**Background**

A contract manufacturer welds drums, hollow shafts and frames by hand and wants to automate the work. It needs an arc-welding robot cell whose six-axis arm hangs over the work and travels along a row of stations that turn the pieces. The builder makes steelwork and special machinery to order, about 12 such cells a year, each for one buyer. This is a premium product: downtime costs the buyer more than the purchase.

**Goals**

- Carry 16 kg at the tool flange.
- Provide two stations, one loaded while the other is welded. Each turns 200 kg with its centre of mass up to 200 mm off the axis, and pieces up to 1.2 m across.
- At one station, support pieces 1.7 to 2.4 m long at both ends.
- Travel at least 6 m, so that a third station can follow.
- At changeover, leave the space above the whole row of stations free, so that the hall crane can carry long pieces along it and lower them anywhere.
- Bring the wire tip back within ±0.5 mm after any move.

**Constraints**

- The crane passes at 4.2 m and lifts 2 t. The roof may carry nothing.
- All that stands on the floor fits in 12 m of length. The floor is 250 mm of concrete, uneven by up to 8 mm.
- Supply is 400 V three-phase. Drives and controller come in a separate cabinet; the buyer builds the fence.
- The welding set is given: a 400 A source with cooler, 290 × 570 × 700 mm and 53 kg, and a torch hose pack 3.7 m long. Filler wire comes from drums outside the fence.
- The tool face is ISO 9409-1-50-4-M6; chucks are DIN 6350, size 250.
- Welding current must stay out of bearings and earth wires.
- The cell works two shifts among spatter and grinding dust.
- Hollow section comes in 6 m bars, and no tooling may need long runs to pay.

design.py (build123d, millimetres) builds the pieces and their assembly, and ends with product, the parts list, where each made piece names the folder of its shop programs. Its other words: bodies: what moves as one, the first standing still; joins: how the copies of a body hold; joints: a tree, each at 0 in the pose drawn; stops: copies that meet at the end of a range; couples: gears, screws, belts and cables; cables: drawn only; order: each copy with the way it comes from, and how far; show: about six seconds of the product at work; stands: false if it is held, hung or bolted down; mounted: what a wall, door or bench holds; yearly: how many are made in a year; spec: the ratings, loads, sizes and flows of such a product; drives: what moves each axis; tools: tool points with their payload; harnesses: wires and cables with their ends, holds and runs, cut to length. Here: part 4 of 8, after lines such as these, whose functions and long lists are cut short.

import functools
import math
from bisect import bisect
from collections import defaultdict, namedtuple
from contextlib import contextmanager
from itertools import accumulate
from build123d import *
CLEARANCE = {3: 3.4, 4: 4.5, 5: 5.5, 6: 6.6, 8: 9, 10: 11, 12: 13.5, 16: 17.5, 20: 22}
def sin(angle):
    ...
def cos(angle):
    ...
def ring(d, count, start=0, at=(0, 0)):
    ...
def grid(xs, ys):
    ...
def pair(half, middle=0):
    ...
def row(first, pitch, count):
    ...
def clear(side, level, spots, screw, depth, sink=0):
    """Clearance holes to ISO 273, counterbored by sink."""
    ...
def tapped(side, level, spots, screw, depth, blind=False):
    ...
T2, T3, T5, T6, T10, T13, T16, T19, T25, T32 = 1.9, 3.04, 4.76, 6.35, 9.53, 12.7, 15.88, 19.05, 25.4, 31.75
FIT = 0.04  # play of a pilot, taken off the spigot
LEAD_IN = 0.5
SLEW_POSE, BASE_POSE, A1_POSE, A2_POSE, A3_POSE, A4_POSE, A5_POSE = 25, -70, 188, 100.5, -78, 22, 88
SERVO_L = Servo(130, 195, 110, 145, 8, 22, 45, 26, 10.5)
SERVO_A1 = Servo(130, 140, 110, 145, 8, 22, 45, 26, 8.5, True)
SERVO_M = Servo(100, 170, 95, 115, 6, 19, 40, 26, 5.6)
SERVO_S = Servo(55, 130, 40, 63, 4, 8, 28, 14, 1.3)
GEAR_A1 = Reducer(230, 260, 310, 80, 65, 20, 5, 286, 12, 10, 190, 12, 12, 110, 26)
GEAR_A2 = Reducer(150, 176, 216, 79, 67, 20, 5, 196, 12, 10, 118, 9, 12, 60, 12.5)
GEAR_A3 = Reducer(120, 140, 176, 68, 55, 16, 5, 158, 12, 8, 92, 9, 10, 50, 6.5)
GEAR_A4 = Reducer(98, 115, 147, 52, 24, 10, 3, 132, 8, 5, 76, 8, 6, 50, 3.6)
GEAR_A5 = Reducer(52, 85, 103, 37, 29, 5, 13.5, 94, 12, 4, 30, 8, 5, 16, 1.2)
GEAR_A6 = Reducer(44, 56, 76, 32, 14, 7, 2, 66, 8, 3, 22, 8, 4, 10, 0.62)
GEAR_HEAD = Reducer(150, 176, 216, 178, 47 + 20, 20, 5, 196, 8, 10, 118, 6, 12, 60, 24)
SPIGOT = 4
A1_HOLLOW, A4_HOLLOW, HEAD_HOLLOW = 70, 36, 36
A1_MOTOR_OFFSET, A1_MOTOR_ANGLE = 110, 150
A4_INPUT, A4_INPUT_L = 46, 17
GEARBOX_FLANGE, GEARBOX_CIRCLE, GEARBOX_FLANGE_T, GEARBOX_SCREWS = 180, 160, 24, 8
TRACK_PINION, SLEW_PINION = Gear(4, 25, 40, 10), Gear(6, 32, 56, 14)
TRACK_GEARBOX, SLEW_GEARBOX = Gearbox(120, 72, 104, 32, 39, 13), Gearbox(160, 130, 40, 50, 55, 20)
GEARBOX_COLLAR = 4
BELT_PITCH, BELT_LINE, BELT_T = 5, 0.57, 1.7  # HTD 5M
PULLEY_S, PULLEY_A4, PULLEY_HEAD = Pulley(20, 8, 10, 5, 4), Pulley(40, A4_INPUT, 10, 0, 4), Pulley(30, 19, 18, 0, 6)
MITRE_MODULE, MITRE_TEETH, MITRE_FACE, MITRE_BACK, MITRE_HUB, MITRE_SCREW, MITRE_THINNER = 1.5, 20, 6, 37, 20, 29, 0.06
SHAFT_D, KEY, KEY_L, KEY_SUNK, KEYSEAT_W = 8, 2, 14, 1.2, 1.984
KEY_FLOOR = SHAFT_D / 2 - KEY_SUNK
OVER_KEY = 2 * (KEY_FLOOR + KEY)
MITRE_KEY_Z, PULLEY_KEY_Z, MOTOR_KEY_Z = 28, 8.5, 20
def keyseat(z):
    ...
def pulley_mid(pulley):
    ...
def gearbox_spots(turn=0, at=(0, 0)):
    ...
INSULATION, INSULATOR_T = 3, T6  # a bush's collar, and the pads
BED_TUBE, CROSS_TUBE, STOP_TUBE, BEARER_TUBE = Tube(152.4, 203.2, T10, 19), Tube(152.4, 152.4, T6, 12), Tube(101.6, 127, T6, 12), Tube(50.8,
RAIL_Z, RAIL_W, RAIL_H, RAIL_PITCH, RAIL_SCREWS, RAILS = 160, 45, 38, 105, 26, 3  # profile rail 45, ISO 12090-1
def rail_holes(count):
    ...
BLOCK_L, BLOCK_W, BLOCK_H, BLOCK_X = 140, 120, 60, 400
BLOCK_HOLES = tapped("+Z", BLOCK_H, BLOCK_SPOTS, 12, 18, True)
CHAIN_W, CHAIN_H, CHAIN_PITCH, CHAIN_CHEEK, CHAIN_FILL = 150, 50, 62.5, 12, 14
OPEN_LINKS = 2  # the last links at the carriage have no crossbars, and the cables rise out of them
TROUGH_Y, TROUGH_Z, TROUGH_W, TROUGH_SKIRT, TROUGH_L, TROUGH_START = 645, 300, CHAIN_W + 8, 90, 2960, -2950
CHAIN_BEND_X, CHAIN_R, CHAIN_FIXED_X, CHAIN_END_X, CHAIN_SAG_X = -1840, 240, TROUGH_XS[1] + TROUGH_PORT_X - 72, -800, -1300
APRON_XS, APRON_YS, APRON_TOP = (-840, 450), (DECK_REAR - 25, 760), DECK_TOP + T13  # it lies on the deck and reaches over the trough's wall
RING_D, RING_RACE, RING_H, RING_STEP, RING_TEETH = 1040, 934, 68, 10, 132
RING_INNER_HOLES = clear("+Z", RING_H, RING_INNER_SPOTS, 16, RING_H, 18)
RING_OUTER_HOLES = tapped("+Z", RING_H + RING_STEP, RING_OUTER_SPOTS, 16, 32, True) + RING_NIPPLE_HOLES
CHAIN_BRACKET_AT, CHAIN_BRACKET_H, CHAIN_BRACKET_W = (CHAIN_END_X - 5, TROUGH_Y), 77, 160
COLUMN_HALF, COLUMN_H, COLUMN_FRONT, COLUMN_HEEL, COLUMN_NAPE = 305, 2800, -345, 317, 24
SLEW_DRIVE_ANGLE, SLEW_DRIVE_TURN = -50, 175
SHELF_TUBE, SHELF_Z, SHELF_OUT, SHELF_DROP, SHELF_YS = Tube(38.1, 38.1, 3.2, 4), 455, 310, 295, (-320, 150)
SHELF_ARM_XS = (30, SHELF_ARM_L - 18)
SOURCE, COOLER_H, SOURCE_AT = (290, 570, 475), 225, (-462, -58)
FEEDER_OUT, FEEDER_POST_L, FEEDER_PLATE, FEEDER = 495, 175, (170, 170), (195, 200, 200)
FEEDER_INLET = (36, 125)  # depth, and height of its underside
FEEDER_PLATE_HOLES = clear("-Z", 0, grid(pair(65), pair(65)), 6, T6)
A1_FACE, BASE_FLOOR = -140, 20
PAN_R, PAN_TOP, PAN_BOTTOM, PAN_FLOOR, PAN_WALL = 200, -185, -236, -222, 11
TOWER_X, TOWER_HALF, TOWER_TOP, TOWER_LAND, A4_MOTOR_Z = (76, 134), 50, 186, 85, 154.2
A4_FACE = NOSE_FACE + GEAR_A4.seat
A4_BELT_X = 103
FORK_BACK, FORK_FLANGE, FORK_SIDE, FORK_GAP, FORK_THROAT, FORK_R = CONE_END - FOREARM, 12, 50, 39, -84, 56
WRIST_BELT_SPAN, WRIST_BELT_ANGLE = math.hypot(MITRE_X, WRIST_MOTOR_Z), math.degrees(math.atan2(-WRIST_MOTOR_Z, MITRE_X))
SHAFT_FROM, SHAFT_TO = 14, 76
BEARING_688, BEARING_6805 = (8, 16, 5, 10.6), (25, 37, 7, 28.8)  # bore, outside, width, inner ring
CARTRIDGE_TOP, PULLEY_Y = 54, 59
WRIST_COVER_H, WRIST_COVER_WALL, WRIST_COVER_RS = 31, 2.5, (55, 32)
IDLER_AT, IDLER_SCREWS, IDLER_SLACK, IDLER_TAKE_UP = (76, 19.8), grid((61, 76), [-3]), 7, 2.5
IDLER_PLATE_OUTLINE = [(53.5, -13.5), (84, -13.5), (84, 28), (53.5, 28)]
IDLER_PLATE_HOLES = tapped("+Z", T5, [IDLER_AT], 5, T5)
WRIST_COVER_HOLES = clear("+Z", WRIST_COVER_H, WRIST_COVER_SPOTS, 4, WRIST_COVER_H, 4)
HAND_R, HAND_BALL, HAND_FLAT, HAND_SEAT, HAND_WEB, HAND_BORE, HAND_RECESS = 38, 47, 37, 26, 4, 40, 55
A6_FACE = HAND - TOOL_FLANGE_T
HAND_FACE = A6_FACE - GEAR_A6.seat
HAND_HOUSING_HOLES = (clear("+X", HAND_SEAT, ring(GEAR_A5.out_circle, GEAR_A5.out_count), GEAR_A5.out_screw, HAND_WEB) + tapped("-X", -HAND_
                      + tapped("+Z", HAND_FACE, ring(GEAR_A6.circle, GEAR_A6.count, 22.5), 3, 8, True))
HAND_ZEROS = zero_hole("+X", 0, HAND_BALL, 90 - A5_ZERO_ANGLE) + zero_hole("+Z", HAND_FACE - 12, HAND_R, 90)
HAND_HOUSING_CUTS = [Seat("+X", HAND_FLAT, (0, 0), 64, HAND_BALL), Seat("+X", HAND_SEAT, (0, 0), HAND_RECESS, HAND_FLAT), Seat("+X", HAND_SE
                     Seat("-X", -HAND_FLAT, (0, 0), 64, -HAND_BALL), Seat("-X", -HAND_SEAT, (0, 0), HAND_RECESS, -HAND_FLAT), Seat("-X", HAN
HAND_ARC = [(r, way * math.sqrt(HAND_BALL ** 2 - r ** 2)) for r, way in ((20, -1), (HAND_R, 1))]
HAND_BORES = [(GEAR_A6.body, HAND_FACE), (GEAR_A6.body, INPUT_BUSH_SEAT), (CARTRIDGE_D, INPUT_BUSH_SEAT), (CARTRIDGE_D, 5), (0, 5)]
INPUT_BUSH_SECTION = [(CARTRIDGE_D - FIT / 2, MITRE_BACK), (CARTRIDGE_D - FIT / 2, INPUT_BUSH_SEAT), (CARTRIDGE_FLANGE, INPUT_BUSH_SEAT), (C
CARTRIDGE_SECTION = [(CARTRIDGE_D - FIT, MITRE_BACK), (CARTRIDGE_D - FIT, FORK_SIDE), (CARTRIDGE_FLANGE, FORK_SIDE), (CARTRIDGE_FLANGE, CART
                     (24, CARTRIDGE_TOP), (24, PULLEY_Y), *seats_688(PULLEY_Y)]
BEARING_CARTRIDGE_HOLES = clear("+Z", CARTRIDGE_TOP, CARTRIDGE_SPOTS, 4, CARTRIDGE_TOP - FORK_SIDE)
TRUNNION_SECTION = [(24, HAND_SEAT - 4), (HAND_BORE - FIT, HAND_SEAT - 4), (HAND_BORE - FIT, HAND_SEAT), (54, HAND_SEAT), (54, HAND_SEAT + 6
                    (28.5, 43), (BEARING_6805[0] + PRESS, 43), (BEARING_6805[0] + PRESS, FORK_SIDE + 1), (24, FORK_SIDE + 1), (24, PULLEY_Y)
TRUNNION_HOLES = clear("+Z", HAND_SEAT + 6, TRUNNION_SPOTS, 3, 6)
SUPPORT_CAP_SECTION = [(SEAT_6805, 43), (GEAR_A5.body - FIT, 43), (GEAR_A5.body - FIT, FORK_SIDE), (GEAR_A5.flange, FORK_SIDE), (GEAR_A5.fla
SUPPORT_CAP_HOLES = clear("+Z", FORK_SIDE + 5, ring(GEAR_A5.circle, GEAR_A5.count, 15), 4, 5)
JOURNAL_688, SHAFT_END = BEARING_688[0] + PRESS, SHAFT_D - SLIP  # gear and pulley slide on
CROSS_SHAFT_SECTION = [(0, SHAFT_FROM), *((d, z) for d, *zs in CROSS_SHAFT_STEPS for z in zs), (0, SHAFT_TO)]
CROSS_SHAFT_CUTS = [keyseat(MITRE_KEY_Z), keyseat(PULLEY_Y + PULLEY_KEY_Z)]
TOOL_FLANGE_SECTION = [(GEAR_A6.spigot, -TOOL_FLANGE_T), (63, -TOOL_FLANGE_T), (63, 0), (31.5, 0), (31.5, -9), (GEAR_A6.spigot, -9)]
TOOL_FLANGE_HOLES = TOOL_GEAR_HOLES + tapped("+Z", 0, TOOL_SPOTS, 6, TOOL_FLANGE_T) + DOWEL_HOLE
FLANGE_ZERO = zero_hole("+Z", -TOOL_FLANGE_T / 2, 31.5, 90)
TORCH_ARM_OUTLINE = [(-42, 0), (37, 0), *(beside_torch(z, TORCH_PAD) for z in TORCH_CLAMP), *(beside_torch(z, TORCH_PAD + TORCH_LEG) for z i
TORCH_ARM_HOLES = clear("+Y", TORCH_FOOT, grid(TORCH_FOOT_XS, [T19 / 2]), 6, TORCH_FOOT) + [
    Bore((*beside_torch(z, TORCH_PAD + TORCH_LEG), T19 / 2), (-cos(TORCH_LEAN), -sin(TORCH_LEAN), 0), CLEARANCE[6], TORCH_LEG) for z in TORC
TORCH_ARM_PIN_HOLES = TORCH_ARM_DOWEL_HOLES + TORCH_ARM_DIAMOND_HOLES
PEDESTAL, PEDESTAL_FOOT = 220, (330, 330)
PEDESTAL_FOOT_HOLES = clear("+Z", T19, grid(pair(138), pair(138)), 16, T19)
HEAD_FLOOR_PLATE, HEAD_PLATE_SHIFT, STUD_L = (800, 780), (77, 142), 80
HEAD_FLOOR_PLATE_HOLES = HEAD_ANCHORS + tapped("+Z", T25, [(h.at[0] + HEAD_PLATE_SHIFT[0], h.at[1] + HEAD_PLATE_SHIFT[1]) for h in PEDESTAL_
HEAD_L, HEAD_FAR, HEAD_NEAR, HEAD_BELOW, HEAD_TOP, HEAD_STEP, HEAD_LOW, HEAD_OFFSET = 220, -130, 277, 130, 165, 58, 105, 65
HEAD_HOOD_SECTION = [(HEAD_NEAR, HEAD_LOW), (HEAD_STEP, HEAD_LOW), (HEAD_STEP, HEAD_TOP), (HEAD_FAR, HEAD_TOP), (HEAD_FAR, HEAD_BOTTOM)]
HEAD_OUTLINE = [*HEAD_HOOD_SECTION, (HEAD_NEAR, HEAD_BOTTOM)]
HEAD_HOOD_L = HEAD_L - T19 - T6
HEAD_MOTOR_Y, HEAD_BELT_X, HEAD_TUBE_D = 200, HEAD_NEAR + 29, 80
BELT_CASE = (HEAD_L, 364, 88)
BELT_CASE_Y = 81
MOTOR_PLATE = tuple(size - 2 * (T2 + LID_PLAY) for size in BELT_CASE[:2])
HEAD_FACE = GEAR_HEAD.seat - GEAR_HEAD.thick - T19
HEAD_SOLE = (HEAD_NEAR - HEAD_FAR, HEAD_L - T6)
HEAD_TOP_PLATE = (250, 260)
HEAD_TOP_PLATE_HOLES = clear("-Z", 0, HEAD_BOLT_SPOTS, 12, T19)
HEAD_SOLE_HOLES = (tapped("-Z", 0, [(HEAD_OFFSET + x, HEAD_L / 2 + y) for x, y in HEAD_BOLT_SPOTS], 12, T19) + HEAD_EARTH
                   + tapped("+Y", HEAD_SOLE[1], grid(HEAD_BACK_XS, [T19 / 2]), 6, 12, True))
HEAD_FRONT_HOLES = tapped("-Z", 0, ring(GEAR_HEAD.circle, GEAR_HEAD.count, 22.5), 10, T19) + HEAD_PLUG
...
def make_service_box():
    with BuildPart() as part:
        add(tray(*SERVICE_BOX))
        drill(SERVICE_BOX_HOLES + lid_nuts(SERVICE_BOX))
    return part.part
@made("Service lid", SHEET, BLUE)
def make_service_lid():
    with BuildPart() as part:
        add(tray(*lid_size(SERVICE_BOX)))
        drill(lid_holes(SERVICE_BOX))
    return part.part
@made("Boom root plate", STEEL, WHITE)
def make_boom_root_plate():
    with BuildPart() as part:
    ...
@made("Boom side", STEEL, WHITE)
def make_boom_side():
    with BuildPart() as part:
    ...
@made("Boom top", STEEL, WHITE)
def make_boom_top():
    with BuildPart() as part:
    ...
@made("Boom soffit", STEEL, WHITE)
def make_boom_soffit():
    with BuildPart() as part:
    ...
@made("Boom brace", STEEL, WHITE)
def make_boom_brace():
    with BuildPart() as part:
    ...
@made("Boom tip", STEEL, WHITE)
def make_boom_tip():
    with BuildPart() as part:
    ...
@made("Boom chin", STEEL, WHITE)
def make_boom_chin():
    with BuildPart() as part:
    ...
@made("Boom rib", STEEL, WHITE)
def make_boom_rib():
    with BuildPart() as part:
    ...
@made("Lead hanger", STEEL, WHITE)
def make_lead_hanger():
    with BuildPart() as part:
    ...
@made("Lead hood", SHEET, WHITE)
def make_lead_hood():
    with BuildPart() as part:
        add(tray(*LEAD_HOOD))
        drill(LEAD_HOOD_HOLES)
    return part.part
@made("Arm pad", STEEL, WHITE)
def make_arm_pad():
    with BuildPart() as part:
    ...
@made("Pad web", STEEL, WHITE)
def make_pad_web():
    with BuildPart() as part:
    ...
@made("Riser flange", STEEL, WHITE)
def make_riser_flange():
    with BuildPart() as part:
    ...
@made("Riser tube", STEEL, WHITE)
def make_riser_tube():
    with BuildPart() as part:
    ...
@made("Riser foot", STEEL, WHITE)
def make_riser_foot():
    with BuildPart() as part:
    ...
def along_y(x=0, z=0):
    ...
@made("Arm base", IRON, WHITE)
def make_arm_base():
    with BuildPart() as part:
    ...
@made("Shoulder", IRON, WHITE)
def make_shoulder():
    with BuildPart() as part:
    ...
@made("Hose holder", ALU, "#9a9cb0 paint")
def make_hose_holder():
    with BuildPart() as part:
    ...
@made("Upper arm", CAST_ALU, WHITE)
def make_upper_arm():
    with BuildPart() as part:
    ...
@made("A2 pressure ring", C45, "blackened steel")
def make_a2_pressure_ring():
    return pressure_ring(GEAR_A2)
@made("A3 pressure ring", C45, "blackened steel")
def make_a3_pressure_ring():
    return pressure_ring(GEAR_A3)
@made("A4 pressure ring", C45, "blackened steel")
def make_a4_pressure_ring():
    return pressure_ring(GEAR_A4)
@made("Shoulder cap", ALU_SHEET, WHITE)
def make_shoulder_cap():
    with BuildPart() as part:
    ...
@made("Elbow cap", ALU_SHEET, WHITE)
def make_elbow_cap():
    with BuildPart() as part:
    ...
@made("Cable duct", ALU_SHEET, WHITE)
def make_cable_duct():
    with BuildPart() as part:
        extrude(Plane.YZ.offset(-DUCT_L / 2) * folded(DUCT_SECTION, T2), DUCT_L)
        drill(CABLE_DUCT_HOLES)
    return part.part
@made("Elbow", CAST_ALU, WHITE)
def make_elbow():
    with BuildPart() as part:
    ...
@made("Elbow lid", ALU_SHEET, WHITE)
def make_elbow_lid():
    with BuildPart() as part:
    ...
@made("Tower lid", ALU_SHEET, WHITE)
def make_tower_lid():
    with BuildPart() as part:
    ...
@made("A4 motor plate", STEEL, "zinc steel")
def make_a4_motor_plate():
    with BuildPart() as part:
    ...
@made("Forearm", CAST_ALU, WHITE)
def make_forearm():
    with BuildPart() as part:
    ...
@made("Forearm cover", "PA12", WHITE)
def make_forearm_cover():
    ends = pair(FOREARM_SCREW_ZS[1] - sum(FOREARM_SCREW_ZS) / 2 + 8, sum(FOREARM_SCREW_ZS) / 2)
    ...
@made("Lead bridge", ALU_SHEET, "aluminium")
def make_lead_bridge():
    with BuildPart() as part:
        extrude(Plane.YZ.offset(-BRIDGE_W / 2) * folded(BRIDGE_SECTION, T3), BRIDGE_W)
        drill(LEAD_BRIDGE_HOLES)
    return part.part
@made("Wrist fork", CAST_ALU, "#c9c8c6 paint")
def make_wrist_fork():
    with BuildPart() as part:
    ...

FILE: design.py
def loop(r0, r1, span):
    """The outline round two circles, one at the origin and one at span along x."""
    a = math.degrees(math.acos((r0 - r1) / span))
    near, far = ([Vector(x, 0) + Vector(polar(r, k * a)) for k in (1, -1)] for x, r in ((0, r0), (span, r1)))
    return Face(Wire([Edge.make_three_point_arc(near[0], (-r0, 0), near[1]), Edge.make_line(near[1], far[1]),
                      Edge.make_three_point_arc(far[1], (span + r1, 0), far[0]), Edge.make_line(far[0], near[0])]))


def cover_outline():
    return Rot(0, 0, WRIST_BELT_ANGLE) * loop(*WRIST_COVER_RS, WRIST_BELT_SPAN)


@made("Idler plate", STEEL, "zinc steel")
def make_idler_plate():
    with BuildPart() as part:
        with BuildSketch():
            add(outline(IDLER_PLATE_OUTLINE, 6))
            with Locations(*IDLER_SCREWS), Locations((0, (IDLER_SLACK - IDLER_TAKE_UP) / 2)):
                SlotCenterToCenter(IDLER_SLACK + IDLER_TAKE_UP, CLEARANCE[5], rotation=90, mode=Mode.SUBTRACT)
        extrude(amount=T5)
        drill(IDLER_PLATE_HOLES)
    return part.part


@made("Wrist cover", "PA12", "#b9bac2 paint")
def make_wrist_cover():
    with BuildPart() as part:
        extrude(cover_outline(), WRIST_COVER_H, (0, 0, 1))
        fillet(part.edges().group_by(Axis.Z)[-1], 10)
        offset(amount=-WRIST_COVER_WALL, openings=part.faces().sort_by(Axis.Z)[0])
        with Locations(*[h.at[:2] for h in WRIST_COVER_HOLES]):
            Cylinder(6.5, WRIST_COVER_H - 1, align=UP)
        drill(WRIST_COVER_HOLES)
    return part.part


@made("Hand housing", ALU, "aluminium")
def make_hand_housing():
    with BuildPart() as part:
        with BuildSketch(Plane.XZ):
            with BuildLine():
                RadiusArc(*HAND_ARC, -HAND_BALL)
                Polyline(HAND_ARC[1], (HAND_R, HAND_FACE), *[(d / 2, z) for d, z in HAND_BORES], (0, HAND_ARC[0][1]), HAND_ARC[0])
            make_face()
        revolve(axis=Axis.Z)
        machine(HAND_HOUSING_CUTS)
        drill(HAND_HOUSING_HOLES + HAND_ZEROS)
    return part.part


@made("Bearing cartridge", ALU, "aluminium")
def make_bearing_cartridge():
    with BuildPart() as part:
        revolve(half_section(CARTRIDGE_SECTION), Axis.Z)
        drill(BEARING_CARTRIDGE_HOLES)
    return part.part


@made("Input bush", ALU, "aluminium")
def make_input_bush():
    with BuildPart() as part:
        revolve(half_section(INPUT_BUSH_SECTION), Axis.Z)
    return part.part


@made("Trunnion", C45, BRIGHT)
def make_trunnion():
    with BuildPart() as part:
        revolve(half_section(TRUNNION_SECTION), Axis.Z)
        drill(TRUNNION_HOLES)
    return part.part


@made("Support cap", ALU, "aluminium")
def make_support_cap():
    with BuildPart() as part:
        revolve(half_section(SUPPORT_CAP_SECTION), Axis.Z)
        drill(SUPPORT_CAP_HOLES)
    return part.part


@made("Cross shaft", C45, BRIGHT)
def make_cross_shaft():
    with BuildPart() as part:
        revolve(half_section(CROSS_SHAFT_SECTION), Axis.Z)
        machine(CROSS_SHAFT_CUTS)
    return part.part


@made("Tool flange", C45, BRIGHT)
def make_tool_flange():
    with BuildPart() as part:
        revolve(half_section(TOOL_FLANGE_SECTION), Axis.Z)
        drill(TOOL_FLANGE_HOLES + FLANGE_ZERO)
    return part.part


@made("Torch arm", ALU, "aluminium")
def make_torch_arm():
    with BuildPart() as part:
        with BuildSketch():
            add(outline(TORCH_ARM_OUTLINE, 2))
        extrude(amount=T19)
        drill(TORCH_ARM_HOLES + TORCH_ARM_PIN_HOLES)
    return part.part


# ================================================================ positioners
@made("Head floor plate", STEEL, GREY)
def make_head_floor_plate():
    with BuildPart() as part:
        with BuildSketch():
            RectangleRounded(*HEAD_FLOOR_PLATE, 8)
        extrude(amount=T25)
        drill(HEAD_FLOOR_PLATE_HOLES)
    return part.part


@made("Tail floor plate", STEEL, GREY)
def make_tail_floor_plate():
    with BuildPart() as part:
        with BuildSketch():
            RectangleRounded(*TAIL_FLOOR_PLATE, 8)
        extrude(amount=TAIL_FLOOR_T)
        drill(TAIL_FLOOR_PLATE_HOLES)
    return part.part


@made("Tail stop", STEEL, GREY)
def make_tail_stop():
    with BuildPart() as part:
        with BuildSketch():
            Rectangle(*TAIL_STOP, align=FROM_FOOT)
        extrude(amount=T19)
    return part.part


def tail_saddle_blank():
    with BuildPart() as part:
        with BuildSketch():
            RectangleRounded(*TAIL_SADDLE, 8)
        extrude(amount=T25)
    return part.part


@made("Tail saddle", STEEL, GREY)
def make_tail_saddle():
    with BuildPart() as part:
        add(tail_saddle_blank())
        machine(TAIL_SADDLE_CUTS)
        drill(TAIL_SADDLE_HOLES + SADDLE_TOOLING_HOLES)
    return part.part


@made("Pedestal foot", STEEL, GREY)
def make_pedestal_foot():
    with BuildPart() as part:
        with BuildSketch():
            RectangleRounded(*PEDESTAL_FOOT, 6)
        extrude(amount=T19)
        drill(PEDESTAL_FOOT_HOLES)
    return part.part


@made("Head pedestal flange", STEEL, GREY)
def make_head_pedestal_flange():
    with BuildPart() as part:
        with BuildSketch():
            Rectangle(PEDESTAL, HEAD_PEDESTAL_H, align=FROM_FOOT)
        extrude(amount=T16)
    return part.part


@made("Head web", STEEL, GREY)
def make_head_web():
    with BuildPart() as part:
        with BuildSketch():
            Rectangle(PEDESTAL - 2 * T16, HEAD_PEDESTAL_H, align=FROM_FOOT)
        extrude(amount=T10)
        drill(HEAD_WEB_HOLES)
    return part.part


@made("Head top plate", STEEL, GREY)
def make_head_top_plate():
    with BuildPart() as part:
        with BuildSketch():
            RectangleRounded(*HEAD_TOP_PLATE, 6)
        extrude(amount=T19)
        drill(HEAD_TOP_PLATE_HOLES)
    return part.part


@made("Tail pedestal flange", STEEL, GREY)
def make_tail_pedestal_flange():
    with BuildPart() as part:
        with BuildSketch():
            Rectangle(PEDESTAL, TAIL_PEDESTAL_H, align=FROM_FOOT)
        extrude(amount=T16)
        drill(TAIL_FLANGE_HOLES)
    return part.part

@made("Tail web", STEEL, GREY)
def make_tail_web():
    with BuildPart() as part:
        with BuildSketch():
            Rectangle(PEDESTAL - 2 * T16, TAIL_PEDESTAL_H, align=FROM_FOOT)
        extrude(amount=T10)
        drill(TAIL_WEB_HOLES)
    return part.part


@made("Tail top plate", STEEL, GREY)
def make_tail_top_plate():
    with BuildPart() as part:
        with BuildSketch():
            RectangleRounded(*TAIL_TOP_PLATE, 4)
        extrude(amount=T19)
        drill(TAIL_TOP_PLATE_HOLES)
    return part.part


@made("Tail strut", STEEL, GREY)
def make_tail_strut():
    with BuildPart() as part:
        extrude(tube_section(BEARER_TUBE), TAIL_STRUT_L)
    return part.part


@made("Tail post", STEEL, GREY)
def make_tail_post():
    with BuildPart() as part:
        extrude(tube_section(BEARER_TUBE), TAIL_POST_H)
    return part.part


@made("Tail shelf", STEEL, GREY)
def make_tail_shelf():
    with BuildPart() as part:
        with BuildSketch():
            RectangleRounded(*TAIL_SHELF, 6)
        extrude(amount=T6)
        drill(TAIL_SHELF_HOLES)
    return part.part


@made("Head sole", STEEL, RED)
def make_head_sole():
    with BuildPart() as part:
        with BuildSketch():
            with Locations((HEAD_FAR, 0)):
                Rectangle(*HEAD_SOLE, align=Align.MIN)
        extrude(amount=T19)
        drill(HEAD_SOLE_HOLES)
    return part.part


@made("Head front", STEEL, RED)
def make_head_front():
    with BuildPart() as part:
        with BuildSketch():
            add(outline(HEAD_OUTLINE))
        extrude(amount=T19)
        machine(HEAD_FRONT_CUTS)
        drill(HEAD_FRONT_HOLES + HEAD_ZERO)
    return part.part


@made("Head hood", STEEL, RED)
def make_head_hood():
    with BuildPart() as part:
        extrude(folded(HEAD_HOOD_SECTION, T6), HEAD_HOOD_L)
    return part.part


@made("Head back", STEEL, RED)
def make_head_back():
    with BuildPart() as part:
        with BuildSketch():
            add(outline([*HEAD_HOOD_SECTION[:-1], (HEAD_FAR, -HEAD_BELOW), (HEAD_NEAR, -HEAD_BELOW)]))
            Circle(HEAD_TUBE_D / 2 + 2, mode=Mode.SUBTRACT)
        extrude(amount=T6)
        drill(HEAD_BACK_HOLES)
    return part.part


@made("Motor plate", STEEL, RED)
def make_motor_plate():
    with BuildPart() as part:
        with BuildSketch():
            Rectangle(*MOTOR_PLATE)
            with Locations((MOTOR_PLATE[0] / 2, -BELT_CASE_Y)):  # the gearhead's input shaft slides in here
                SlotCenterToCenter(MOTOR_PLATE[0], 28, mode=Mode.SUBTRACT)
            with Locations((0, HEAD_MOTOR_Y - BELT_CASE_Y)):
                SlotCenterToCenter(BELT_TAKE_UP, SERVO_M.pilot + 1, rotation=90, mode=Mode.SUBTRACT)
        extrude(amount=T13)
        drill(MOTOR_PLATE_HOLES)
    return part.part


@made("Nut bar", STEEL, "zinc steel")
def make_nut_bar():
    with BuildPart() as part:
        with BuildSketch():
            RectangleRounded(20, 2 * MOTOR_SCREW + 24, 4)
        extrude(amount=T10)
        drill(NUT_BAR_HOLES)
    return part.part


@made("Belt case", SHEET, RED)
def make_belt_case():
    with BuildPart() as part:
        add(tray(*BELT_CASE))
        drill(BELT_CASE_HOLES)
    return part.part


@made("Insulating disc", PHENOLIC, BROWN)
def make_insulating_disc():
    with BuildPart() as part:
        revolve(half_section(INSULATING_DISC_SECTION), Axis.Z)
        drill(INSULATING_DISC_HOLES)
    return part.part


@made("Brush pad", PHENOLIC, BROWN)
def make_brush_pad():
    with BuildPart() as part:
        with BuildSketch():
            RectangleRounded(70, 34, 5)
        extrude(amount=INSULATOR_T)
        drill(BRUSH_PAD_HOLES)
    return part.part


@made("Pillow pad", PHENOLIC, BROWN)
def make_pillow_pad():
    with BuildPart() as part:
        with BuildSketch():
            RectangleRounded(PILLOW_W + 10, PILLOW_L + 10, 14)
        extrude(amount=INSULATOR_T)
        drill(PILLOW_PAD_HOLES)
    return part.part


@made("Faceplate hub", C45, BRIGHT)
def make_faceplate_hub():
    with BuildPart() as part:
        revolve(half_section(FACEPLATE_HUB_SECTION), Axis.Z)
        drill(FACEPLATE_HUB_HOLES)
    return part.part


@made("Faceplate", C45, BRIGHT)
def make_faceplate():
    with BuildPart() as part:
        revolve(half_section(FACEPLATE_SECTION), Axis.Z)
        drill(FACEPLATE_HOLES + FACEPLATE_ZERO)
    return part.part


@made("Tail spindle", C45, BRIGHT)
def make_tail_spindle():
    with BuildPart() as part:
        revolve(half_section(TAIL_SPINDLE_SECTION), Axis.Z)
        drill(TAIL_SPINDLE_HOLES)
    return part.part


@made("Back disc", C45, BRIGHT)
def make_back_disc():
    with BuildPart() as part:
        revolve(half_section(BACK_DISC_SECTION), Axis.Z)
        drill(BACK_DISC_HOLES)
    return part.part


@made("Tail disc", C45, BRIGHT)
def make_tail_disc():
    with BuildPart() as part:
        revolve(half_section(TAIL_DISC_SECTION), Axis.Z)
        drill(TAIL_DISC_HOLES)
    return part.part


@made("Mandrel", C45, "grey steel")
def make_mandrel():
    with BuildPart() as part:
        revolve(half_section(MANDREL_SECTION), Axis.Z)
        drill(MANDREL_HOLES)
    return part.part


@made("Mandrel collar", C45, BRIGHT)
def make_mandrel_collar():
    with BuildPart() as part:
        revolve(half_section(COLLAR_SECTION), Axis.Z)
        drill(MANDREL_COLLAR_HOLES)
    return part.part


@made("Barrier post", STEEL, WHITE)
def make_barrier_post():
    with BuildPart() as part:
        extrude(tube_section(BEARER_TUBE), POST_H)
    return part.part


@made("Post foot", STEEL, GREY)
def make_post_foot():
    with BuildPart() as part:
        with BuildSketch():
            with Locations((0, POST_FOOT[0] / 2)):
                RectangleRounded(*POST_FOOT, 6, align=(Align.CENTER, Align.MAX))
        extrude(amount=T25)
        drill(POST_FOOT_HOLES)
    return part.part


# ================================================================ bought drives
MAKERS = {}


def stock_item(name, what, material, finish, kg, function, *sizes, holes=(), **more):
    """Enters one size of a family of bought pieces."""
    MAKERS[name] = bought(name, what, material, finish, kg, holes, **more)(lambda: function(*sizes))


def socket_y(servo):
    return servo.frame / 2 + 16 if servo.plug > 20 else 0


def servo_sockets(servo):
    """The mouths of the power and the resolver socket, and the way they look."""
    if servo.radial:
        return [((x, servo.frame / 2 + 26, 13.5 - servo.length), (0, 1, 0)) for x in pair(17)]
    return [((x, socket_y(servo), -servo.length - 8), (0, 0, -1)) for x in pair(servo.plug / 2 + 4)]


def servo_holes(servo):
    return clear("-Z", -1.5 * servo.screw, ring(servo.circle, 4, 45), servo.screw, 1.5 * servo.screw)


def servo_shell(servo, f0, f1):
    """A length of the motor's housing, between two fractions of its length."""
    with BuildPart() as part:
        with BuildSketch(Plane.XY.offset(-f1 * servo.length)):
            Rectangle(servo.frame, servo.frame)
            Rectangle(*[servo.circle - 1.9 * servo.screw] * 2, rotation=45, mode=Mode.INTERSECT)
        extrude(amount=(f1 - f0) * servo.length)
        chamfer(part.edges().group_by(Axis.Z)[0], 1)
    return part.part


def shaft_key(d, z0, z1, play=0):
    return block(pair(3), (0, d / 2 + 2.5 + play), (z0, z1))


def small_key(z0, z1, play=0):
    return block((0, OVER_KEY / 2 + play), pair(KEY / 2), (z0, z1))


def make_servo_stator(servo):
    with BuildPart() as part:
        with BuildSketch():
            Rectangle(servo.frame, servo.frame)
            Circle(servo.circle / 2 + 1.15 * servo.screw, mode=Mode.INTERSECT)
        extrude(amount=-1.5 * servo.screw)
        add([servo_shell(servo, 0, 0.62), rod(servo.pilot - FIT, 0, 2.5)])
        add([rod(0.5 * servo.frame + 1, -0.14 * servo.length, -0.54 * servo.length), rod(servo.shaft + 0.06, 3, -servo.length)], mode=Mode.SUBTRACT)
        drill(servo_holes(servo))
    return part.part


def make_servo_brake(servo):
    with BuildPart() as part:
        add(servo_shell(servo, 0.62, 0.8))
        add([rod(0.7 * servo.frame + 1, -0.7 * servo.length + 0.1, -0.73 * servo.length - 0.1), rod(servo.shaft + 0.06, 0, -servo.length)], mode=Mode.SUBTRACT)
    return part.part


def make_servo_resolver(servo):
    with BuildPart() as part:
        add(servo_shell(servo, 0.8, 1))
        if socket_y(servo):
            add(block(pair(31), (servo.frame / 4, servo.frame / 2 + 10), (-0.8 * servo.length - 1, 1 - servo.length)))
        for at, out in servo_sockets(servo):
            add(rod(servo.plug, -28, 0, Plane(at, z_dir=out)))
        add(rod(0.3 * servo.frame + 1, -0.8 * servo.length, -0.93 * servo.length), mode=Mode.SUBTRACT)
    return part.part


def make_servo_rotor(servo):
    with BuildPart() as part:
        add(rod(servo.shaft, servo.reach, -0.9 * servo.length))
        chamfer(part.edges().sort_by(Axis.Z)[-1], LEAD_IN)
        for d, f0, f1 in ((0.5, 0.15, 0.53), (0.7, 0.7, 0.73), (0.3, 0.83, 0.92)):  # magnets, brake disc, resolver core
            add(rod(d * servo.frame, -f0 * servo.length, -f1 * servo.length))
        if servo.shaft > SHAFT_D:
            add(shaft_key(servo.shaft, 18, servo.reach - 3))
        else:
            add(small_key(*pair(KEY_L / 2, MOTOR_KEY_Z)))
    return part.part


for size, servo, rating in (("Large", SERVO_L, "2.5 kW, 8 N m, 6 A, 4500 rpm at most"), ("A1", SERVO_A1, "2 kW, 6.4 N m, 5 A, 4500 rpm at most"),
                            ("Medium", SERVO_M, "1.3 kW, 4 N m, 3.2 A, 4500 rpm at most"), ("Small", SERVO_S, "0.4 kW, 0.85 N m, 1.4 A, 8000 rpm at most")):
    for role, function, share in (("stator", make_servo_stator, 0.56), ("brake", make_servo_brake, 0.16), ("resolver", make_servo_resolver, 0.08), ("rotor", make_servo_rotor, 0.2)):
        stock_item(f"{size} motor {role}", f"AC servo motor {servo.frame} frame, 400 V, {rating}, with keyed shaft, 24 V brake and resolver", "steel", BRIGHT if role == "rotor" else WHITE if role == "resolver" and servo.radial else BLACK, share * servo.kg, function, servo)


def case_holes(gear):
    return clear("+Z", gear.thick - gear.seat, ring(gear.circle, gear.count, 180 / gear.count), gear.screw, gear.thick)


def output_holes(gear):
    return tapped("+Z", 0, ring(gear.out_circle, gear.out_count), gear.out_screw, 2 * gear.out_screw, True)


def motor_threads(servo, side, level):
    return tapped(side, level, ring(servo.circle, 4, 45), servo.screw, 2 * servo.screw, True)


def output_depth(gear):
    return min(0.6 * gear.length, 60)


def make_reducer_case(gear, rooms, holes=(), more=()):
    """The fixed part; rooms are its bores for the input."""
    with BuildPart() as part:
        body = gear.body - FIT * math.ceil(gear.body / 45)
        revolve(half_section([(0, -gear.length), (body, -gear.length), (body, -gear.nose), (0, -gear.nose)]), Axis.Z)
        add([rod(gear.flange, -gear.seat, gear.thick - gear.seat), *more])
        add([rod(gear.out + 0.1, 0, -output_depth(gear) - 0.1), rod(gear.out + 6.1, -output_depth(gear) - 0.1, 2.1 - output_depth(gear)), *rooms], mode=Mode.SUBTRACT)
        drill(case_holes(gear) + list(holes))
    return part.part


def make_reducer_output(gear, bore=0, more=()):
    with BuildPart() as part:
        z = -output_depth(gear)
        revolve(half_section([(0, z), (gear.out + 6, z), (gear.out + 6, z + 2), (gear.out, z + 2), (gear.out, 0), (gear.spigot - FIT, 0), (gear.spigot - FIT, SPIGOT), (0, SPIGOT)]), Axis.Z)
        for solid in more:
            add(solid)
        if bore:
            Hole(bore / 2)
        drill(output_holes(gear))
    return part.part


def make_reducer_input(solids, servo=None, z=0):
    """The input gear or wave generator, bored for the shaft of a motor whose flange lies at z."""
    with BuildPart() as part:
        add(solids)
        if servo:
            add([rod(servo.shaft, z, z + servo.reach + 0.5), shaft_key(servo.shaft, z, z + servo.reach, 0.3)], mode=Mode.SUBTRACT)
    return part.part


def stock_reducer(name, what, gear, case, output, drive, holes=()):
    stock_item(f"{name} reducer case", what, "alloy steel", "grey steel", 0.52 * gear.kg, make_reducer_case, gear, *case, holes=holes)
    stock_item(f"{name} reducer output", what, "alloy steel", BRIGHT, 0.45 * gear.kg, make_reducer_output, gear, *output, holes=output_holes(gear))
    stock_item(f"{name} reducer input", what, "alloy steel", BRIGHT, min(0.03 * gear.kg, 0.15), make_reducer_input, *drive)


A1_MOTOR_Z = PAN_BOTTOM - A1_FACE
stock_reducer("A1", "hollow cycloidal reducer 120:1, 980 N m, with offset input", GEAR_A1, ([rod(A1_HOLLOW, 0, -GEAR_A1.length), rod(36.1, -GEAR_A1.length, -48, Plane((A1_MOTOR_OFFSET, 0, 0)))],),
              (A1_HOLLOW,), ([rod(36, -GEAR_A1.length, -48.5)], SERVO_A1, A1_MOTOR_Z))
for name, gear, servo, what in (("A2", GEAR_A2, SERVO_L, "cycloidal reducer 161:1, 1000 N m"), ("A3", GEAR_A3, SERVO_M, "cycloidal reducer 141:1, 412 N m")):
    back, threads = -gear.length, motor_threads(servo, "-Z", -gear.length)
    stock_reducer(name, what + ", sealed, with motor flange", gear, ([rod(servo.pilot, back, back + 3), rod(36.1, back, 0), rod(42.1, back + 5.9, back + 12.1)], threads),
                  (36.1,), ([rod(36, back + 4, -6), rod(42, back + 6, back + 12)], servo, back), threads)
stock_reducer("A4", "strain wave reducer, hollow unit 32, 50:1, 76 N m, with keyed input", GEAR_A4, ([rod(A4_INPUT + 0.1, 0, -GEAR_A4.length)],), (A4_HOLLOW - 4, [rod(A4_HOLLOW - 1, -20, -GEAR_A4.length - A4_INPUT_L - 2)]),
              ([rod(A4_INPUT, -31.5, -GEAR_A4.length - A4_INPUT_L) + shaft_key(A4_INPUT, *pair(pulley_mid(PULLEY_A4), A4_BELT_X - A4_FACE)) - rod(A4_HOLLOW, 0, -80)],))
stock_reducer("A5", "strain wave reducer, flat unit 25, 80:1, 44 N m", GEAR_A5, ([rod(24.1, 0, -GEAR_A5.length)],), (),
              ([rod(24, -22.5, HAND_SEAT - PULLEY_Y), rod(SHAFT_D, -25, HAND_SEAT - SHAFT_TO) - keyseat_room(keyseat(HAND_SEAT - PULLEY_Y - PULLEY_KEY_Z))],))
stock_reducer("A6", "strain wave reducer, unit 17, 50:1, 21 N m", GEAR_A6, ([rod(20.1, 0, -GEAR_A6.length)],), (),
              ([rod(20, -19.5, 1 - GEAR_A6.length), rod(10, -20, -GEAR_A6.length), rod(JOURNAL_688, -20, MITRE_BACK - A6_FACE),
                rod(SHAFT_END, -20, SHAFT_FROM - A6_FACE) - keyseat_room(keyseat(MITRE_KEY_Z - A6_FACE))],))
HEAD_INPUT = Plane((0, 0, -HEAD_L / 2 - HEAD_FACE), x_dir=(0, 1, 0), z_dir=(1, 0, 0))
stock_reducer("Head", "hollow cycloidal reducer 180:1, 600 N m, with right-angle input", GEAR_HEAD,
              ([rod(HEAD_TUBE_D + 0.1, 0, -GEAR_HEAD.length), rod(25.1, 0, HEAD_NEAR, HEAD_INPUT)], (), [rod(52, 0, HEAD_NEAR - 6, HEAD_INPUT)]),
              (HEAD_HOLLOW, [rod(HEAD_TUBE_D, -20, -HEAD_L - HEAD_FACE - 4)]),
              ([rod(25, HEAD_TUBE_D / 2 + 0.5, HEAD_NEAR - 6), rod(SERVO_M.shaft, 100, HEAD_NEAR + SERVO_M.reach), shaft_key(SERVO_M.shaft, HEAD_NEAR + 18, HEAD_NEAR + 37)],))

GEARBOX_HOLES = clear("+Z", GEARBOX_FLANGE_T, gearbox_spots(), 10, GEARBOX_FLANGE_T)


def shaft_end_hole(box):
    return tapped("-Z", -box.neck_l - GEARBOX_COLLAR - box.shaft_l, [(0, 0)], 12, 24, True)


def make_gearbox_case(box):
    with BuildPart() as part:
        add([rod(GEARBOX_FLANGE, 0, GEARBOX_FLANGE_T), rod(SERVO_L.frame - 2, 0, box.height), rod(box.neck, 0, -box.neck_l)])
        with BuildSketch(Plane.XY.offset(box.height)):
            RectangleRounded(SERVO_L.frame, SERVO_L.frame, 14)
        extrude(amount=-26)
        add([rod(SERVO_L.pilot, box.height, box.height - 3), rod(40.1, box.height, box.height - 60), rod(box.shaft + 12.1, 20, -box.neck_l), rod(100.1, 19.9, box.height - 59.9)], mode=Mode.SUBTRACT)
        drill(GEARBOX_HOLES + motor_threads(SERVO_L, "+Z", box.height))
    return part.part


def make_gearbox_output(box, gear):
    seat = -box.neck_l - GEARBOX_COLLAR
    with BuildPart() as part:
        revolve(half_section([(0, seat - box.shaft_l), (box.shaft, seat - box.shaft_l), (box.shaft, seat), (box.shaft + 12, seat), (box.shaft + 12, 20), (100, 20), (100, box.height - 60), (0, box.height - 60)]), Axis.Z)
        add(block((0, key_top(box.shaft) - 0.3), pair(gear.key / 2), (seat - 3, seat - box.shaft_l + 3)))
        drill(shaft_end_hole(box))
    return part.part


for name, box, gear, what in (("Track", TRACK_GEARBOX, TRACK_PINION, "planetary gearbox 30:1, 260 N m, play 3 arcmin"), ("Slew", SLEW_GEARBOX, SLEW_PINION, "planetary gearbox 100:1, 750 N m, play 1 arcmin")):
    stock_item(f"{name} gearbox case", what, "steel", BLACK, 0.65 * box.kg, make_gearbox_case, box, holes=motor_threads(SERVO_L, "+Z", box.height))
    stock_item(f"{name} gearbox output", what, "alloy steel", BRIGHT, 0.33 * box.kg, make_gearbox_output, box, gear, holes=shaft_end_hole(box))
    stock_item(f"{name} gearbox input", what, "alloy steel", BRIGHT, 0.02 * box.kg, make_reducer_input, [rod(40, 4, 59.5)], SERVO_L)


def pulley_r(pulley):
    return pulley.teeth * BELT_PITCH / (2 * math.pi) - BELT_LINE


def pulley_hole(pulley):
    return tapped("+X", pulley_r(pulley), [(0, pulley_mid(pulley))], pulley.screw, pulley_r(pulley) - pulley.bore / 2 + 0.6)


def pulley_teeth(pulley, z):
    with BuildSketch(Plane.XY.offset(z)) as sketch:
        Circle(pulley_r(pulley))
        with PolarLocations(pulley_r(pulley) - 0.6, pulley.teeth, 180 / pulley.teeth):
            Circle(1.55, mode=Mode.SUBTRACT)
    return sketch.sketch


def make_pulley(pulley):
    r, z = pulley_r(pulley), pulley.boss + 1
    with BuildPart() as part:
        extrude(pulley_teeth(pulley, z), pulley.width)
        add([rod(2 * r + 4, z - 1, z), rod(2 * r + 4, z + pulley.width, z + pulley.width + 1), rod(pulley.bore + 2.5, 0, z), rod(pulley.bore + 7, 0.5, z)])
        Hole(pulley.bore / 2)
        length = 2 * pulley_mid(pulley)
        add(small_key(0, length, 0.2) if pulley.bore == SHAFT_D else shaft_key(pulley.bore, 0, length, 0.3), mode=Mode.SUBTRACT)
        drill(pulley_hole(pulley))
    return part.part


def idler_loop(r, _, span):
    """The outline round two like pulleys and their idler."""
    return Face(outline([(0, 0), (span, 0), IDLER_AT]).outer_wire().offset_2d(r))


def make_belt(first, second, span, width, shape=loop):
    """The belt's back, without its teeth"""
    with BuildPart() as part:
        with BuildSketch(Plane.XY.offset(-width / 2)):
            add(shape(pulley_r(first) + BELT_T, pulley_r(second) + BELT_T, span))
            add(shape(pulley_r(first) + 0.02, pulley_r(second) + 0.02, span), mode=Mode.SUBTRACT)
        extrude(amount=width)
    return part.part


for name, pulley, material, finish, kg in (("Small pulley", PULLEY_S, "steel", "blackened steel", 0.065), ("A4 pulley", PULLEY_A4, "aluminium", "aluminium", 0.05), ("Head pulley", PULLEY_HEAD, "aluminium", "aluminium", 0.08)):
    stock_item(name, f"timing pulley HTD 5M, {pulley.teeth} teeth, bore {pulley.bore} with keyway", material, finish, kg, make_pulley, pulley, holes=pulley_hole(pulley))
for name, length, sizes in (("Wrist belt", 390, (PULLEY_S, PULLEY_S, WRIST_BELT_SPAN, 9, idler_loop)), ("A4 belt", 460, (PULLEY_A4, PULLEY_S, A4_MOTOR_Z, 9)), ("Head belt", 550, (PULLEY_HEAD, PULLEY_HEAD, HEAD_MOTOR_Y, 15))):
    stock_item(name, f"timing belt HTD 5M, {sizes[3]} wide, {length} long", "rubber", "black rubber", length * sizes[3] * 3.4e-6, make_belt, *sizes, flexible=True)

IDLER = "toothed idler HTD 5M, 20 teeth, on two ball bearings, with M5 stud"
IDLER_ZS = pair(PULLEY_S.width / 2, PULLEY_Y - FORK_SIDE - T5 + pulley_mid(PULLEY_S))


@bought("Idler stud", IDLER, "steel", "blackened steel", 0.01, threads=stud_thread(5, 4.5))
def make_idler_stud():
    with BuildPart() as part:
        with BuildSketch():
            RegularPolygon(5, 6, major_radius=False)
        extrude(amount=IDLER_ZS[0] - 0.05)
        add([rod(5, -4.5, IDLER_ZS[1] + 1), rod(8, IDLER_ZS[1] + 0.05, IDLER_ZS[1] + 1)])
    return part.part


@bought("Idler wheel", IDLER, "aluminium", "aluminium", 0.022)
def make_idler_wheel():
    with BuildPart() as part:
        extrude(pulley_teeth(PULLEY_S, IDLER_ZS[0]), PULLEY_S.width)
        add(rod(5.06, *IDLER_ZS), mode=Mode.SUBTRACT)
    return part.part


MITRE_HOLES = tapped("+X", MITRE_HUB / 2, [(0, MITRE_SCREW)], 4, (MITRE_HUB - SHAFT_D) / 2 + 0.6)


@bought("Mitre gear", "mitre bevel gear, module 1.5, 20 teeth, bore 8 with keyway, case-hardened", "case-hardening steel 16MnCr5", "blackened steel", 0.06, MITRE_HOLES)
def make_mitre_gear():
    m, r = MITRE_MODULE, MITRE_MODULE * MITRE_TEETH / 2
    cone = r / cos(45)
    toe, root = 1 - MITRE_FACE / cone, 1.25 * m * cos(45)
    flank = [polar(cone + k * m, half_tooth(m, MITRE_TEETH / cos(45), cone + k * m, MITRE_THINNER)) for k in (-1.6, -0.8, -0.4, 0, 0.5, 1)]
    heel = [Vector(r + (u - cone) * cos(45), v, r - (u - cone) * sin(45)) for u, v in flank + [(u, -v) for u, v in flank[::-1]]]
    tooth = Solid.make_loft([Wire.make_polygon([p * k for p in heel]) for k in (toe, 1)], True)
    with BuildPart() as part:
        add(round_body([(SHAFT_D / 2, (toe - 0.02) * (r + root)), *(((r - root) * k, (r + root) * k) for k in (toe - 0.02, 1.02)), (r - root, r + 4), (MITRE_HUB / 2, r + 4),
                        (MITRE_HUB / 2, MITRE_BACK - 1), (5.25, MITRE_BACK - 1), (5.25, MITRE_BACK), (SHAFT_D / 2, MITRE_BACK)]))
        with PolarLocations(0, MITRE_TEETH):
            add(tooth)
        add(small_key(0, MITRE_BACK, 0.2), mode=Mode.SUBTRACT)
        drill(MITRE_HOLES)
    return part.part


@bought("Parallel key", f"parallel key DIN6885 A {KEY} x {KEY} x {KEY_L}, steel C45", C45, BRIGHT, 0.0004)
def make_parallel_key():
    with BuildPart() as part:
        with BuildSketch(Plane.YZ.offset(KEY_FLOOR)):
            SlotOverall(KEY_L, KEY, rotation=90)
        extrude(amount=KEY)
    return part.part


def make_bearing_ring(size, inner):
    bore, outside, width, land = size
    with BuildPart() as part:
        Cylinder((land if inner else outside) / 2, width, align=UP)
        Hole((bore if inner else land + 0.1) / 2)
        chamfer(part.edges().filter_by(GeomType.CIRCLE).group_by(SortBy.RADIUS)[0 if inner else -1], 0.2)
    return part.part

for name, size in (("688", BEARING_688), ("6805", BEARING_6805)):
    for role in ("inner", "outer"):
        PIECES[f"Bearing {name} {role} ring"] = {"bought": f"BEARING {name}"}
        MAKERS[f"Bearing {name} {role} ring"] = functools.cache(functools.partial(make_bearing_ring, size, role == "inner"))

# ================================================================ bought guides and chains
GUIDE, SLEWING_RING, PILLOW = "profile rail and carriage 45, flanged, 77 kN", "preloaded four-point slewing ring bearing 1040, ground inner teeth module 6", "pillow block UCP211"


def rail_section(play=0):
    with BuildSketch(Plane.YZ) as sketch:
        Rectangle(RAIL_W + 2 * play, RAIL_H + play, align=FROM_FOOT)
        with Locations(*grid(pair(RAIL_W / 2 + play), [RAIL_H / 2])):
            RegularPolygon(7 - play, 6, rotation=30, mode=Mode.SUBTRACT)
    return sketch.sketch


def make_rail(screws):
    with BuildPart() as part:
        extrude(rail_section(), screws * RAIL_PITCH / 2, both=True)
        drill(rail_holes(screws))
    return part.part


for name, count in (("Rail", RAIL_SCREWS), ("Tail rail", TAIL_RAIL_SCREWS)):
    stock_item(name, GUIDE, "bearing steel", "#8f8578 steel", 1.09 * count, make_rail, count)


@bought("Guide block", GUIDE, "bearing steel", BRIGHT, 2.8, BLOCK_HOLES)
def make_guide_block():
    with BuildPart() as part:
        add(block(pair(BLOCK_L / 2), pair(BLOCK_W / 2), (10, BLOCK_H)))
        extrude(rail_section(0.04), BLOCK_L, both=True, mode=Mode.SUBTRACT)
        drill(BLOCK_HOLES)
    return part.part


@bought("Rail clamp", "clamping element for profile rail 45, spring-applied, air-released, 1450 N", "steel", "grey steel", 1.8, RAIL_CLAMP_HOLES)
def make_rail_clamp():
    with BuildPart() as part:
        add(block(pair(RAIL_CLAMP_L / 2), pair(BLOCK_W / 2), (14, BLOCK_H)))
        add(block(pair(RAIL_CLAMP_L), pair(RAIL_W / 2 - 0.02), (0, RAIL_H + 1)), mode=Mode.SUBTRACT)  # its springs press the shoes on
        drill(RAIL_CLAMP_HOLES)
    return part.part


def race(play=0):
    r, z = RING_RACE / 2 + play, (RING_H + RING_STEP) / 2
    return [(r, z - 10), (r + 10, z), (r, z + 10)]


@bought("Slewing inner ring", SLEWING_RING, "alloy steel 42CrMo4", "blackened steel", 98)
def make_slewing_inner_ring():
    with BuildPart() as part:
        add(round_body([(0, 0), (RING_RACE / 2, 0), *race(), (RING_RACE / 2, RING_H), (0, RING_H)]))
        extrude(Rot(0, 0, SLEW_POSE + SLEW_DRIVE_ANGLE) * gear_outline(SLEW_PINION.module, RING_TEETH, True), RING_H, mode=Mode.SUBTRACT)
        drill(RING_INNER_HOLES)
    return part.part


@bought("Slewing outer ring", SLEWING_RING, "alloy steel 42CrMo4", WHITE, 82, RING_OUTER_HOLES)
def make_slewing_outer_ring():
    r, top = RING_RACE / 2 + 0.05, RING_H + RING_STEP
    with BuildPart() as part:
        add(round_body([(r, RING_STEP), *race(0.05), (r, top), (RING_D / 2, top), (RING_D / 2, RING_STEP)]))
        drill(RING_OUTER_HOLES)
    return part.part


@bought("Pillow block housing", PILLOW, IRON, RED, 2.9)
def make_pillow_block_housing():
    axis = Plane((0, 0, PILLOW_H), z_dir=(1, 0, 0))
    with BuildPart() as part:
        with BuildSketch(Plane.YZ):
            with Locations((0, PILLOW_H)):
                Circle(PILLOW_H - 1)
            Trapezoid(2.2 * PILLOW_H, PILLOW_H, 83, align=FROM_FOOT)
        extrude(amount=PILLOW_BODY / 2, both=True)
        with BuildSketch():
            RectangleRounded(PILLOW_W, PILLOW_L, 14)
        extrude(amount=PILLOW_FOOT)
        add(rod(108, -25, 25, axis))
        Cylinder(4, 2 * PILLOW_H + 10, align=UP)  # grease nipple
        add([rod(PILLOW_RING[0] + 20.1, -30, 30, axis), rod(100.1, -12.55, 12.55, axis)], mode=Mode.SUBTRACT)
        drill(PILLOW_HOLES)
    return part.part


@bought("Pillow block insert", PILLOW, "bearing steel", "grey steel", 1.1, PILLOW_GRUB)
def make_pillow_block_insert():
    with BuildPart() as part:
        add([rod(PILLOW_RING[0], *pair(PILLOW_RING[1] / 2)), rod(PILLOW_RING[0] + 20, -18, 18), rod(100, -12.5, 12.5)])
        Hole(PILLOW_BORE / 2)
        drill(PILLOW_GRUB)
    return part.part


CHAIN_HOLES = clear("+Z", 4 - CHAIN_H / 2, grid([-30], pair(40)), 6, 4)


def chain(path, open_links=1):
    """An energy chain along a path in x and y, stood up in x and z; its end bracket is at the origin."""
    count = round(path.length / CHAIN_PITCH)
    pins = [(path @ (k / count), path % (k / count)) for k in range(count + 1)]
    edges = [[p + Vector(-t.Y, t.X) * (way * CHAIN_H / 2) for p, t in pins] for way in (1, -1)]
    with BuildPart() as part:
        for y in (-CHAIN_W / 2, CHAIN_W / 2 - CHAIN_CHEEK):
            extrude(Plane.XZ.offset(y) * outline(edges[0] + edges[1][::-1]), CHAIN_CHEEK)
        with BuildSketch(Plane.XZ.offset(1 - CHAIN_W / 2)):
            add(outline([p + Vector(-t.Y, t.X) * (way * CHAIN_FILL / 2) for way in (1, -1) for p, t in pins[open_links:][::way]]))  # its cables and hoses, as one band
            for (a, _), (b, _) in zip(pins[open_links:], pins[open_links + 1:]):
                with Locations(Location((a + b) / 2, math.degrees(math.atan2((b - a).Y, (b - a).X)))), GridLocations(0, CHAIN_H - 7, 1, 2):
                    Rectangle(26, 5)
            with Locations((-30, 2 - CHAIN_H / 2)):
                Rectangle(56, 4)
        extrude(amount=CHAIN_W - 2)
        drill(CHAIN_HOLES)
    return part.part


CHAIN_LOW_Z, CHAIN_END_Z = TROUGH_Z + T3 + CHAIN_H / 2, APRON_TOP + CHAIN_BRACKET_H + CHAIN_H / 2
TRACK_CHAIN, TAILSTOCK_CHAIN = "ready-harnessed energy chain 150 x 50, radius 240, 6.4 m", "ready-harnessed energy chain 150 x 50, radius 320, 3.1 m"


def lower_run(x, r):
    """From the fixed end to the bend at x."""
    with BuildLine() as path:
        Line((0, 0), (x, 0))
        CenterArc((x, r), r, 270, -45)
    return split(chain(path.wire()), Plane.XY.offset(CHAIN_H / 2 + 1), Keep.BOTTOM)


def upper_run(path, open_links=1):
    return split(chain(path, open_links), Plane.XY.offset((path @ 1).Y + CHAIN_H / 2 + 1.1))


@bought("Energy chain lower run", TRACK_CHAIN, "PA6-GF30", "black plastic", 22)
def make_energy_chain_lower_run():
    return lower_run(CHAIN_BEND_X - CHAIN_FIXED_X, CHAIN_R)


@bought("Energy chain upper run", TRACK_CHAIN, "PA6-GF30", "black plastic", 8.5)
def make_energy_chain_upper_run():
    x, low = CHAIN_BEND_X - CHAIN_END_X, CHAIN_LOW_Z - CHAIN_END_Z
    with BuildLine() as path:
        Line((0, 0), (-210, 0))
        Spline((-210, 0), (CHAIN_SAG_X - CHAIN_END_X, 40), (x + 285, low + 2 * CHAIN_R - 80), (x, low + 2 * CHAIN_R), tangents=[(-1, 0), (-1, 0)])
        CenterArc((x, low + CHAIN_R), CHAIN_R, 90, 180)
    return upper_run(path.wire(), OPEN_LINKS)


@bought("Tailstock chain lower run", TAILSTOCK_CHAIN, "PA6-GF30", "black plastic", 2.5)
def make_tailstock_chain_lower_run():
    return lower_run(TAIL_CHAIN_X - TAIL_CHAIN_RUN - TAIL_CHAIN_FIXED_X, TAIL_CHAIN_R)


@bought("Tailstock chain upper run", TAILSTOCK_CHAIN, "PA6-GF30", "black plastic", 8.5)
def make_tailstock_chain_upper_run():
    with BuildLine() as path:
        Line((0, 0), (-TAIL_CHAIN_RUN, 0))
        CenterArc((-TAIL_CHAIN_RUN, -TAIL_CHAIN_R), TAIL_CHAIN_R, 90, 180)
    return upper_run(path.wire())


# ================================================================ bought welding equipment
WELDER, COOLER, TORCH, WIRE_FEEDER = "MIG/MAG welding source 400 A, 400 V", "torch cooling unit 1.1 kW", "water-cooled robot torch 500 A, 22 degrees", "four-roll MIG/MAG robot feeder unit, 42 V"
COOLER_HOLES = tapped("-Z", 0, grid([-COLUMN_HALF - SHELF_TUBE.h - x - SOURCE_AT[0] for x in SHELF_ARM_XS], [y - SOURCE_AT[1] for y in SHELF_YS]), 8, 16, True)
STACK_SPOTS = grid(pair(100), [SOURCE[1] / 2 - 14])
SOURCE_HOLES = clear("+Z", 8, STACK_SPOTS, 6, 8)
COOLER_HOLES += tapped("+Z", COOLER_H, STACK_SPOTS, 6, 12, True)


def side_panel(z0, z1, way=-1):
    return block((way * SOURCE[0] / 2, way * (SOURCE[0] / 2 - 2)), (60 - SOURCE[1] / 2, SOURCE[1] / 2 - 22), (z0, z1))


@bought("Cooler", COOLER, "steel and PC-ABS", RED, 14, COOLER_HOLES)
def make_cooler():
    w, l, _ = SOURCE
    with BuildPart() as part:
        Box(w, l, COOLER_H, align=UP)
        chamfer(part.edges().filter_by(Axis.Z), 14)
        with BuildSketch(Plane.YZ):  # the filler's nose
            Polygon((-l / 2, 15), (-l / 2, COOLER_H - 12), (-l / 2 - 36, COOLER_H - 70), align=None)
        extrude(amount=w / 2 - 30, both=True)
        add(rod(52, -10, 18, Plane((0, -l / 2 - 16, COOLER_H - 42), z_dir=(0, -58, 36))))
        add([side_panel(0, COOLER_H - 28, way) for way in (1, -1)], mode=Mode.SUBTRACT)
        drill(COOLER_HOLES)
    return part.part


@bought("Cooler side", COOLER, "steel", "#79829a paint", 0.8)
def make_cooler_side():
    with BuildPart() as part:
        add(side_panel(0, COOLER_H - 28))
    return part.part


@bought("Welding source", WELDER, "steel and PC-ABS", RED, 34)
def make_welding_source():
    w, l, h = SOURCE
    with BuildPart() as part:
        with BuildSketch(Plane.YZ):
            add(outline([(l / 2, 0), (l / 2, h - 70), (l / 2 - 45, h), (l / 2 - 90, h), (l / 2 - 110, h - 50), (110 - l / 2, h - 50), (90 - l / 2, h), (45 - l / 2, h),
                         (-l / 2 - 8, h - 75), (-l / 2 - 28, h - 165), (-l / 2, h - 235), (-l / 2, 0)], 6))
        extrude(amount=w / 2, both=True)
        add([rod(28, 70 - l / 2, l / 2 - 70, along_y(x, h - 17)) for x in pair(w / 2 - 30)])  # handles
        with Locations(*[(0, -l / 2, z) for z in row(24, 21, 9)]):  # louvres
            Box(w - 60, 20, 10, mode=Mode.SUBTRACT)
        with Locations(*[(x, y + 5, 8) for x, y in STACK_SPOTS]):
            Box(50, 40, 110, align=UP, mode=Mode.SUBTRACT)
        add([side_panel(14, h - 90, way) for way in (1, -1)], mode=Mode.SUBTRACT)
        drill(SOURCE_HOLES)
    return part.part


@bought("Source side", WELDER, "steel", "#79829a paint", 1.4)
def make_source_side():
    with BuildPart() as part:
        add(side_panel(14, SOURCE[2] - 90))
    return part.part


@bought("Source display", WELDER, "PC", "black plastic", 0.3)
def make_source_display():
    w, l, h = SOURCE
    a, b, c = Vector(45 - l / 2, h), Vector(-l / 2 - 8, h - 75), Vector(-l / 2 - 28, h - 165)
    face = [a + (b - a) * 0.3, b, b + (c - b) * 0.8]
    with BuildPart() as part:
        extrude(Plane.YZ * outline(face + [p - Vector(5, 0) for p in face[::-1]]), w / 2 - 32, both=True)
    return part.part


@bought("Source socket panel", WELDER, "PC", "black plastic", 0.4)
def make_source_socket_panel():
    w, l, h = SOURCE
    with BuildPart() as part:
        extrude(Plane.YZ * outline([(-l / 2 - 24, h - 175), (-l / 2 - 2, h - 230), (-l / 2 - 2, h - 255), (-l / 2 - 24, h - 255)]), w / 2 - 28, both=True)
        add([rod(40, -l / 2 - 20, -l / 2 - 45, along_y(x, h - 228)) for x in pair(70)])
    return part.part


FEEDER_HOLES = tapped("-Z", 0, [h.at[:2] for h in FEEDER_PLATE_HOLES], 6, 12, True)


@bought("Wire feeder", WIRE_FEEDER, "PC-ABS", RED, 5.5, FEEDER_HOLES)
def make_wire_feeder():
    with BuildPart() as part:
        Box(*FEEDER, align=UP)
        chamfer(part.edges().filter_by(Axis.X).group_by(Axis.Z)[-1], 30)
        fillet(part.edges().filter_by(lambda e: e.center().Z > 1), 8)
        with Locations((0, -FEEDER[1] / 2, 30)):  # the recess for the keys
            Box(FEEDER[0] - 60, 8, 26, mode=Mode.SUBTRACT)
        with Locations(*[(-FEEDER[0] / 2, y, 17) for y in pair(45)]):  # the window's catches
            Box(10, 30, 16)
        drill(FEEDER_HOLES)
    return part.part


@bought("Feeder inlet block", WIRE_FEEDER, "PA6", "black plastic", 0.3)
def make_feeder_inlet_block():
    with BuildPart() as part:
        add(block(pair(70), (FEEDER[1] / 2, FEEDER[1] / 2 + FEEDER_INLET[0]), (FEEDER_INLET[1], FEEDER_INLET[1] + 36)))
        fillet(part.edges().filter_by(Axis.Y), 4)
    return part.part


@bought("Feeder window", WIRE_FEEDER, "PC", "#5b6278 plastic", 0.1)
def make_feeder_window():
    with BuildPart() as part:
        with BuildSketch(Plane((-FEEDER[0] / 2, 0, FEEDER[2] / 2), x_dir=(0, 1, 0), z_dir=(-1, 0, 0))):
            RectangleRounded(FEEDER[1] - 60, FEEDER[2] - 60, 18)
        extrude(amount=5)
    return part.part
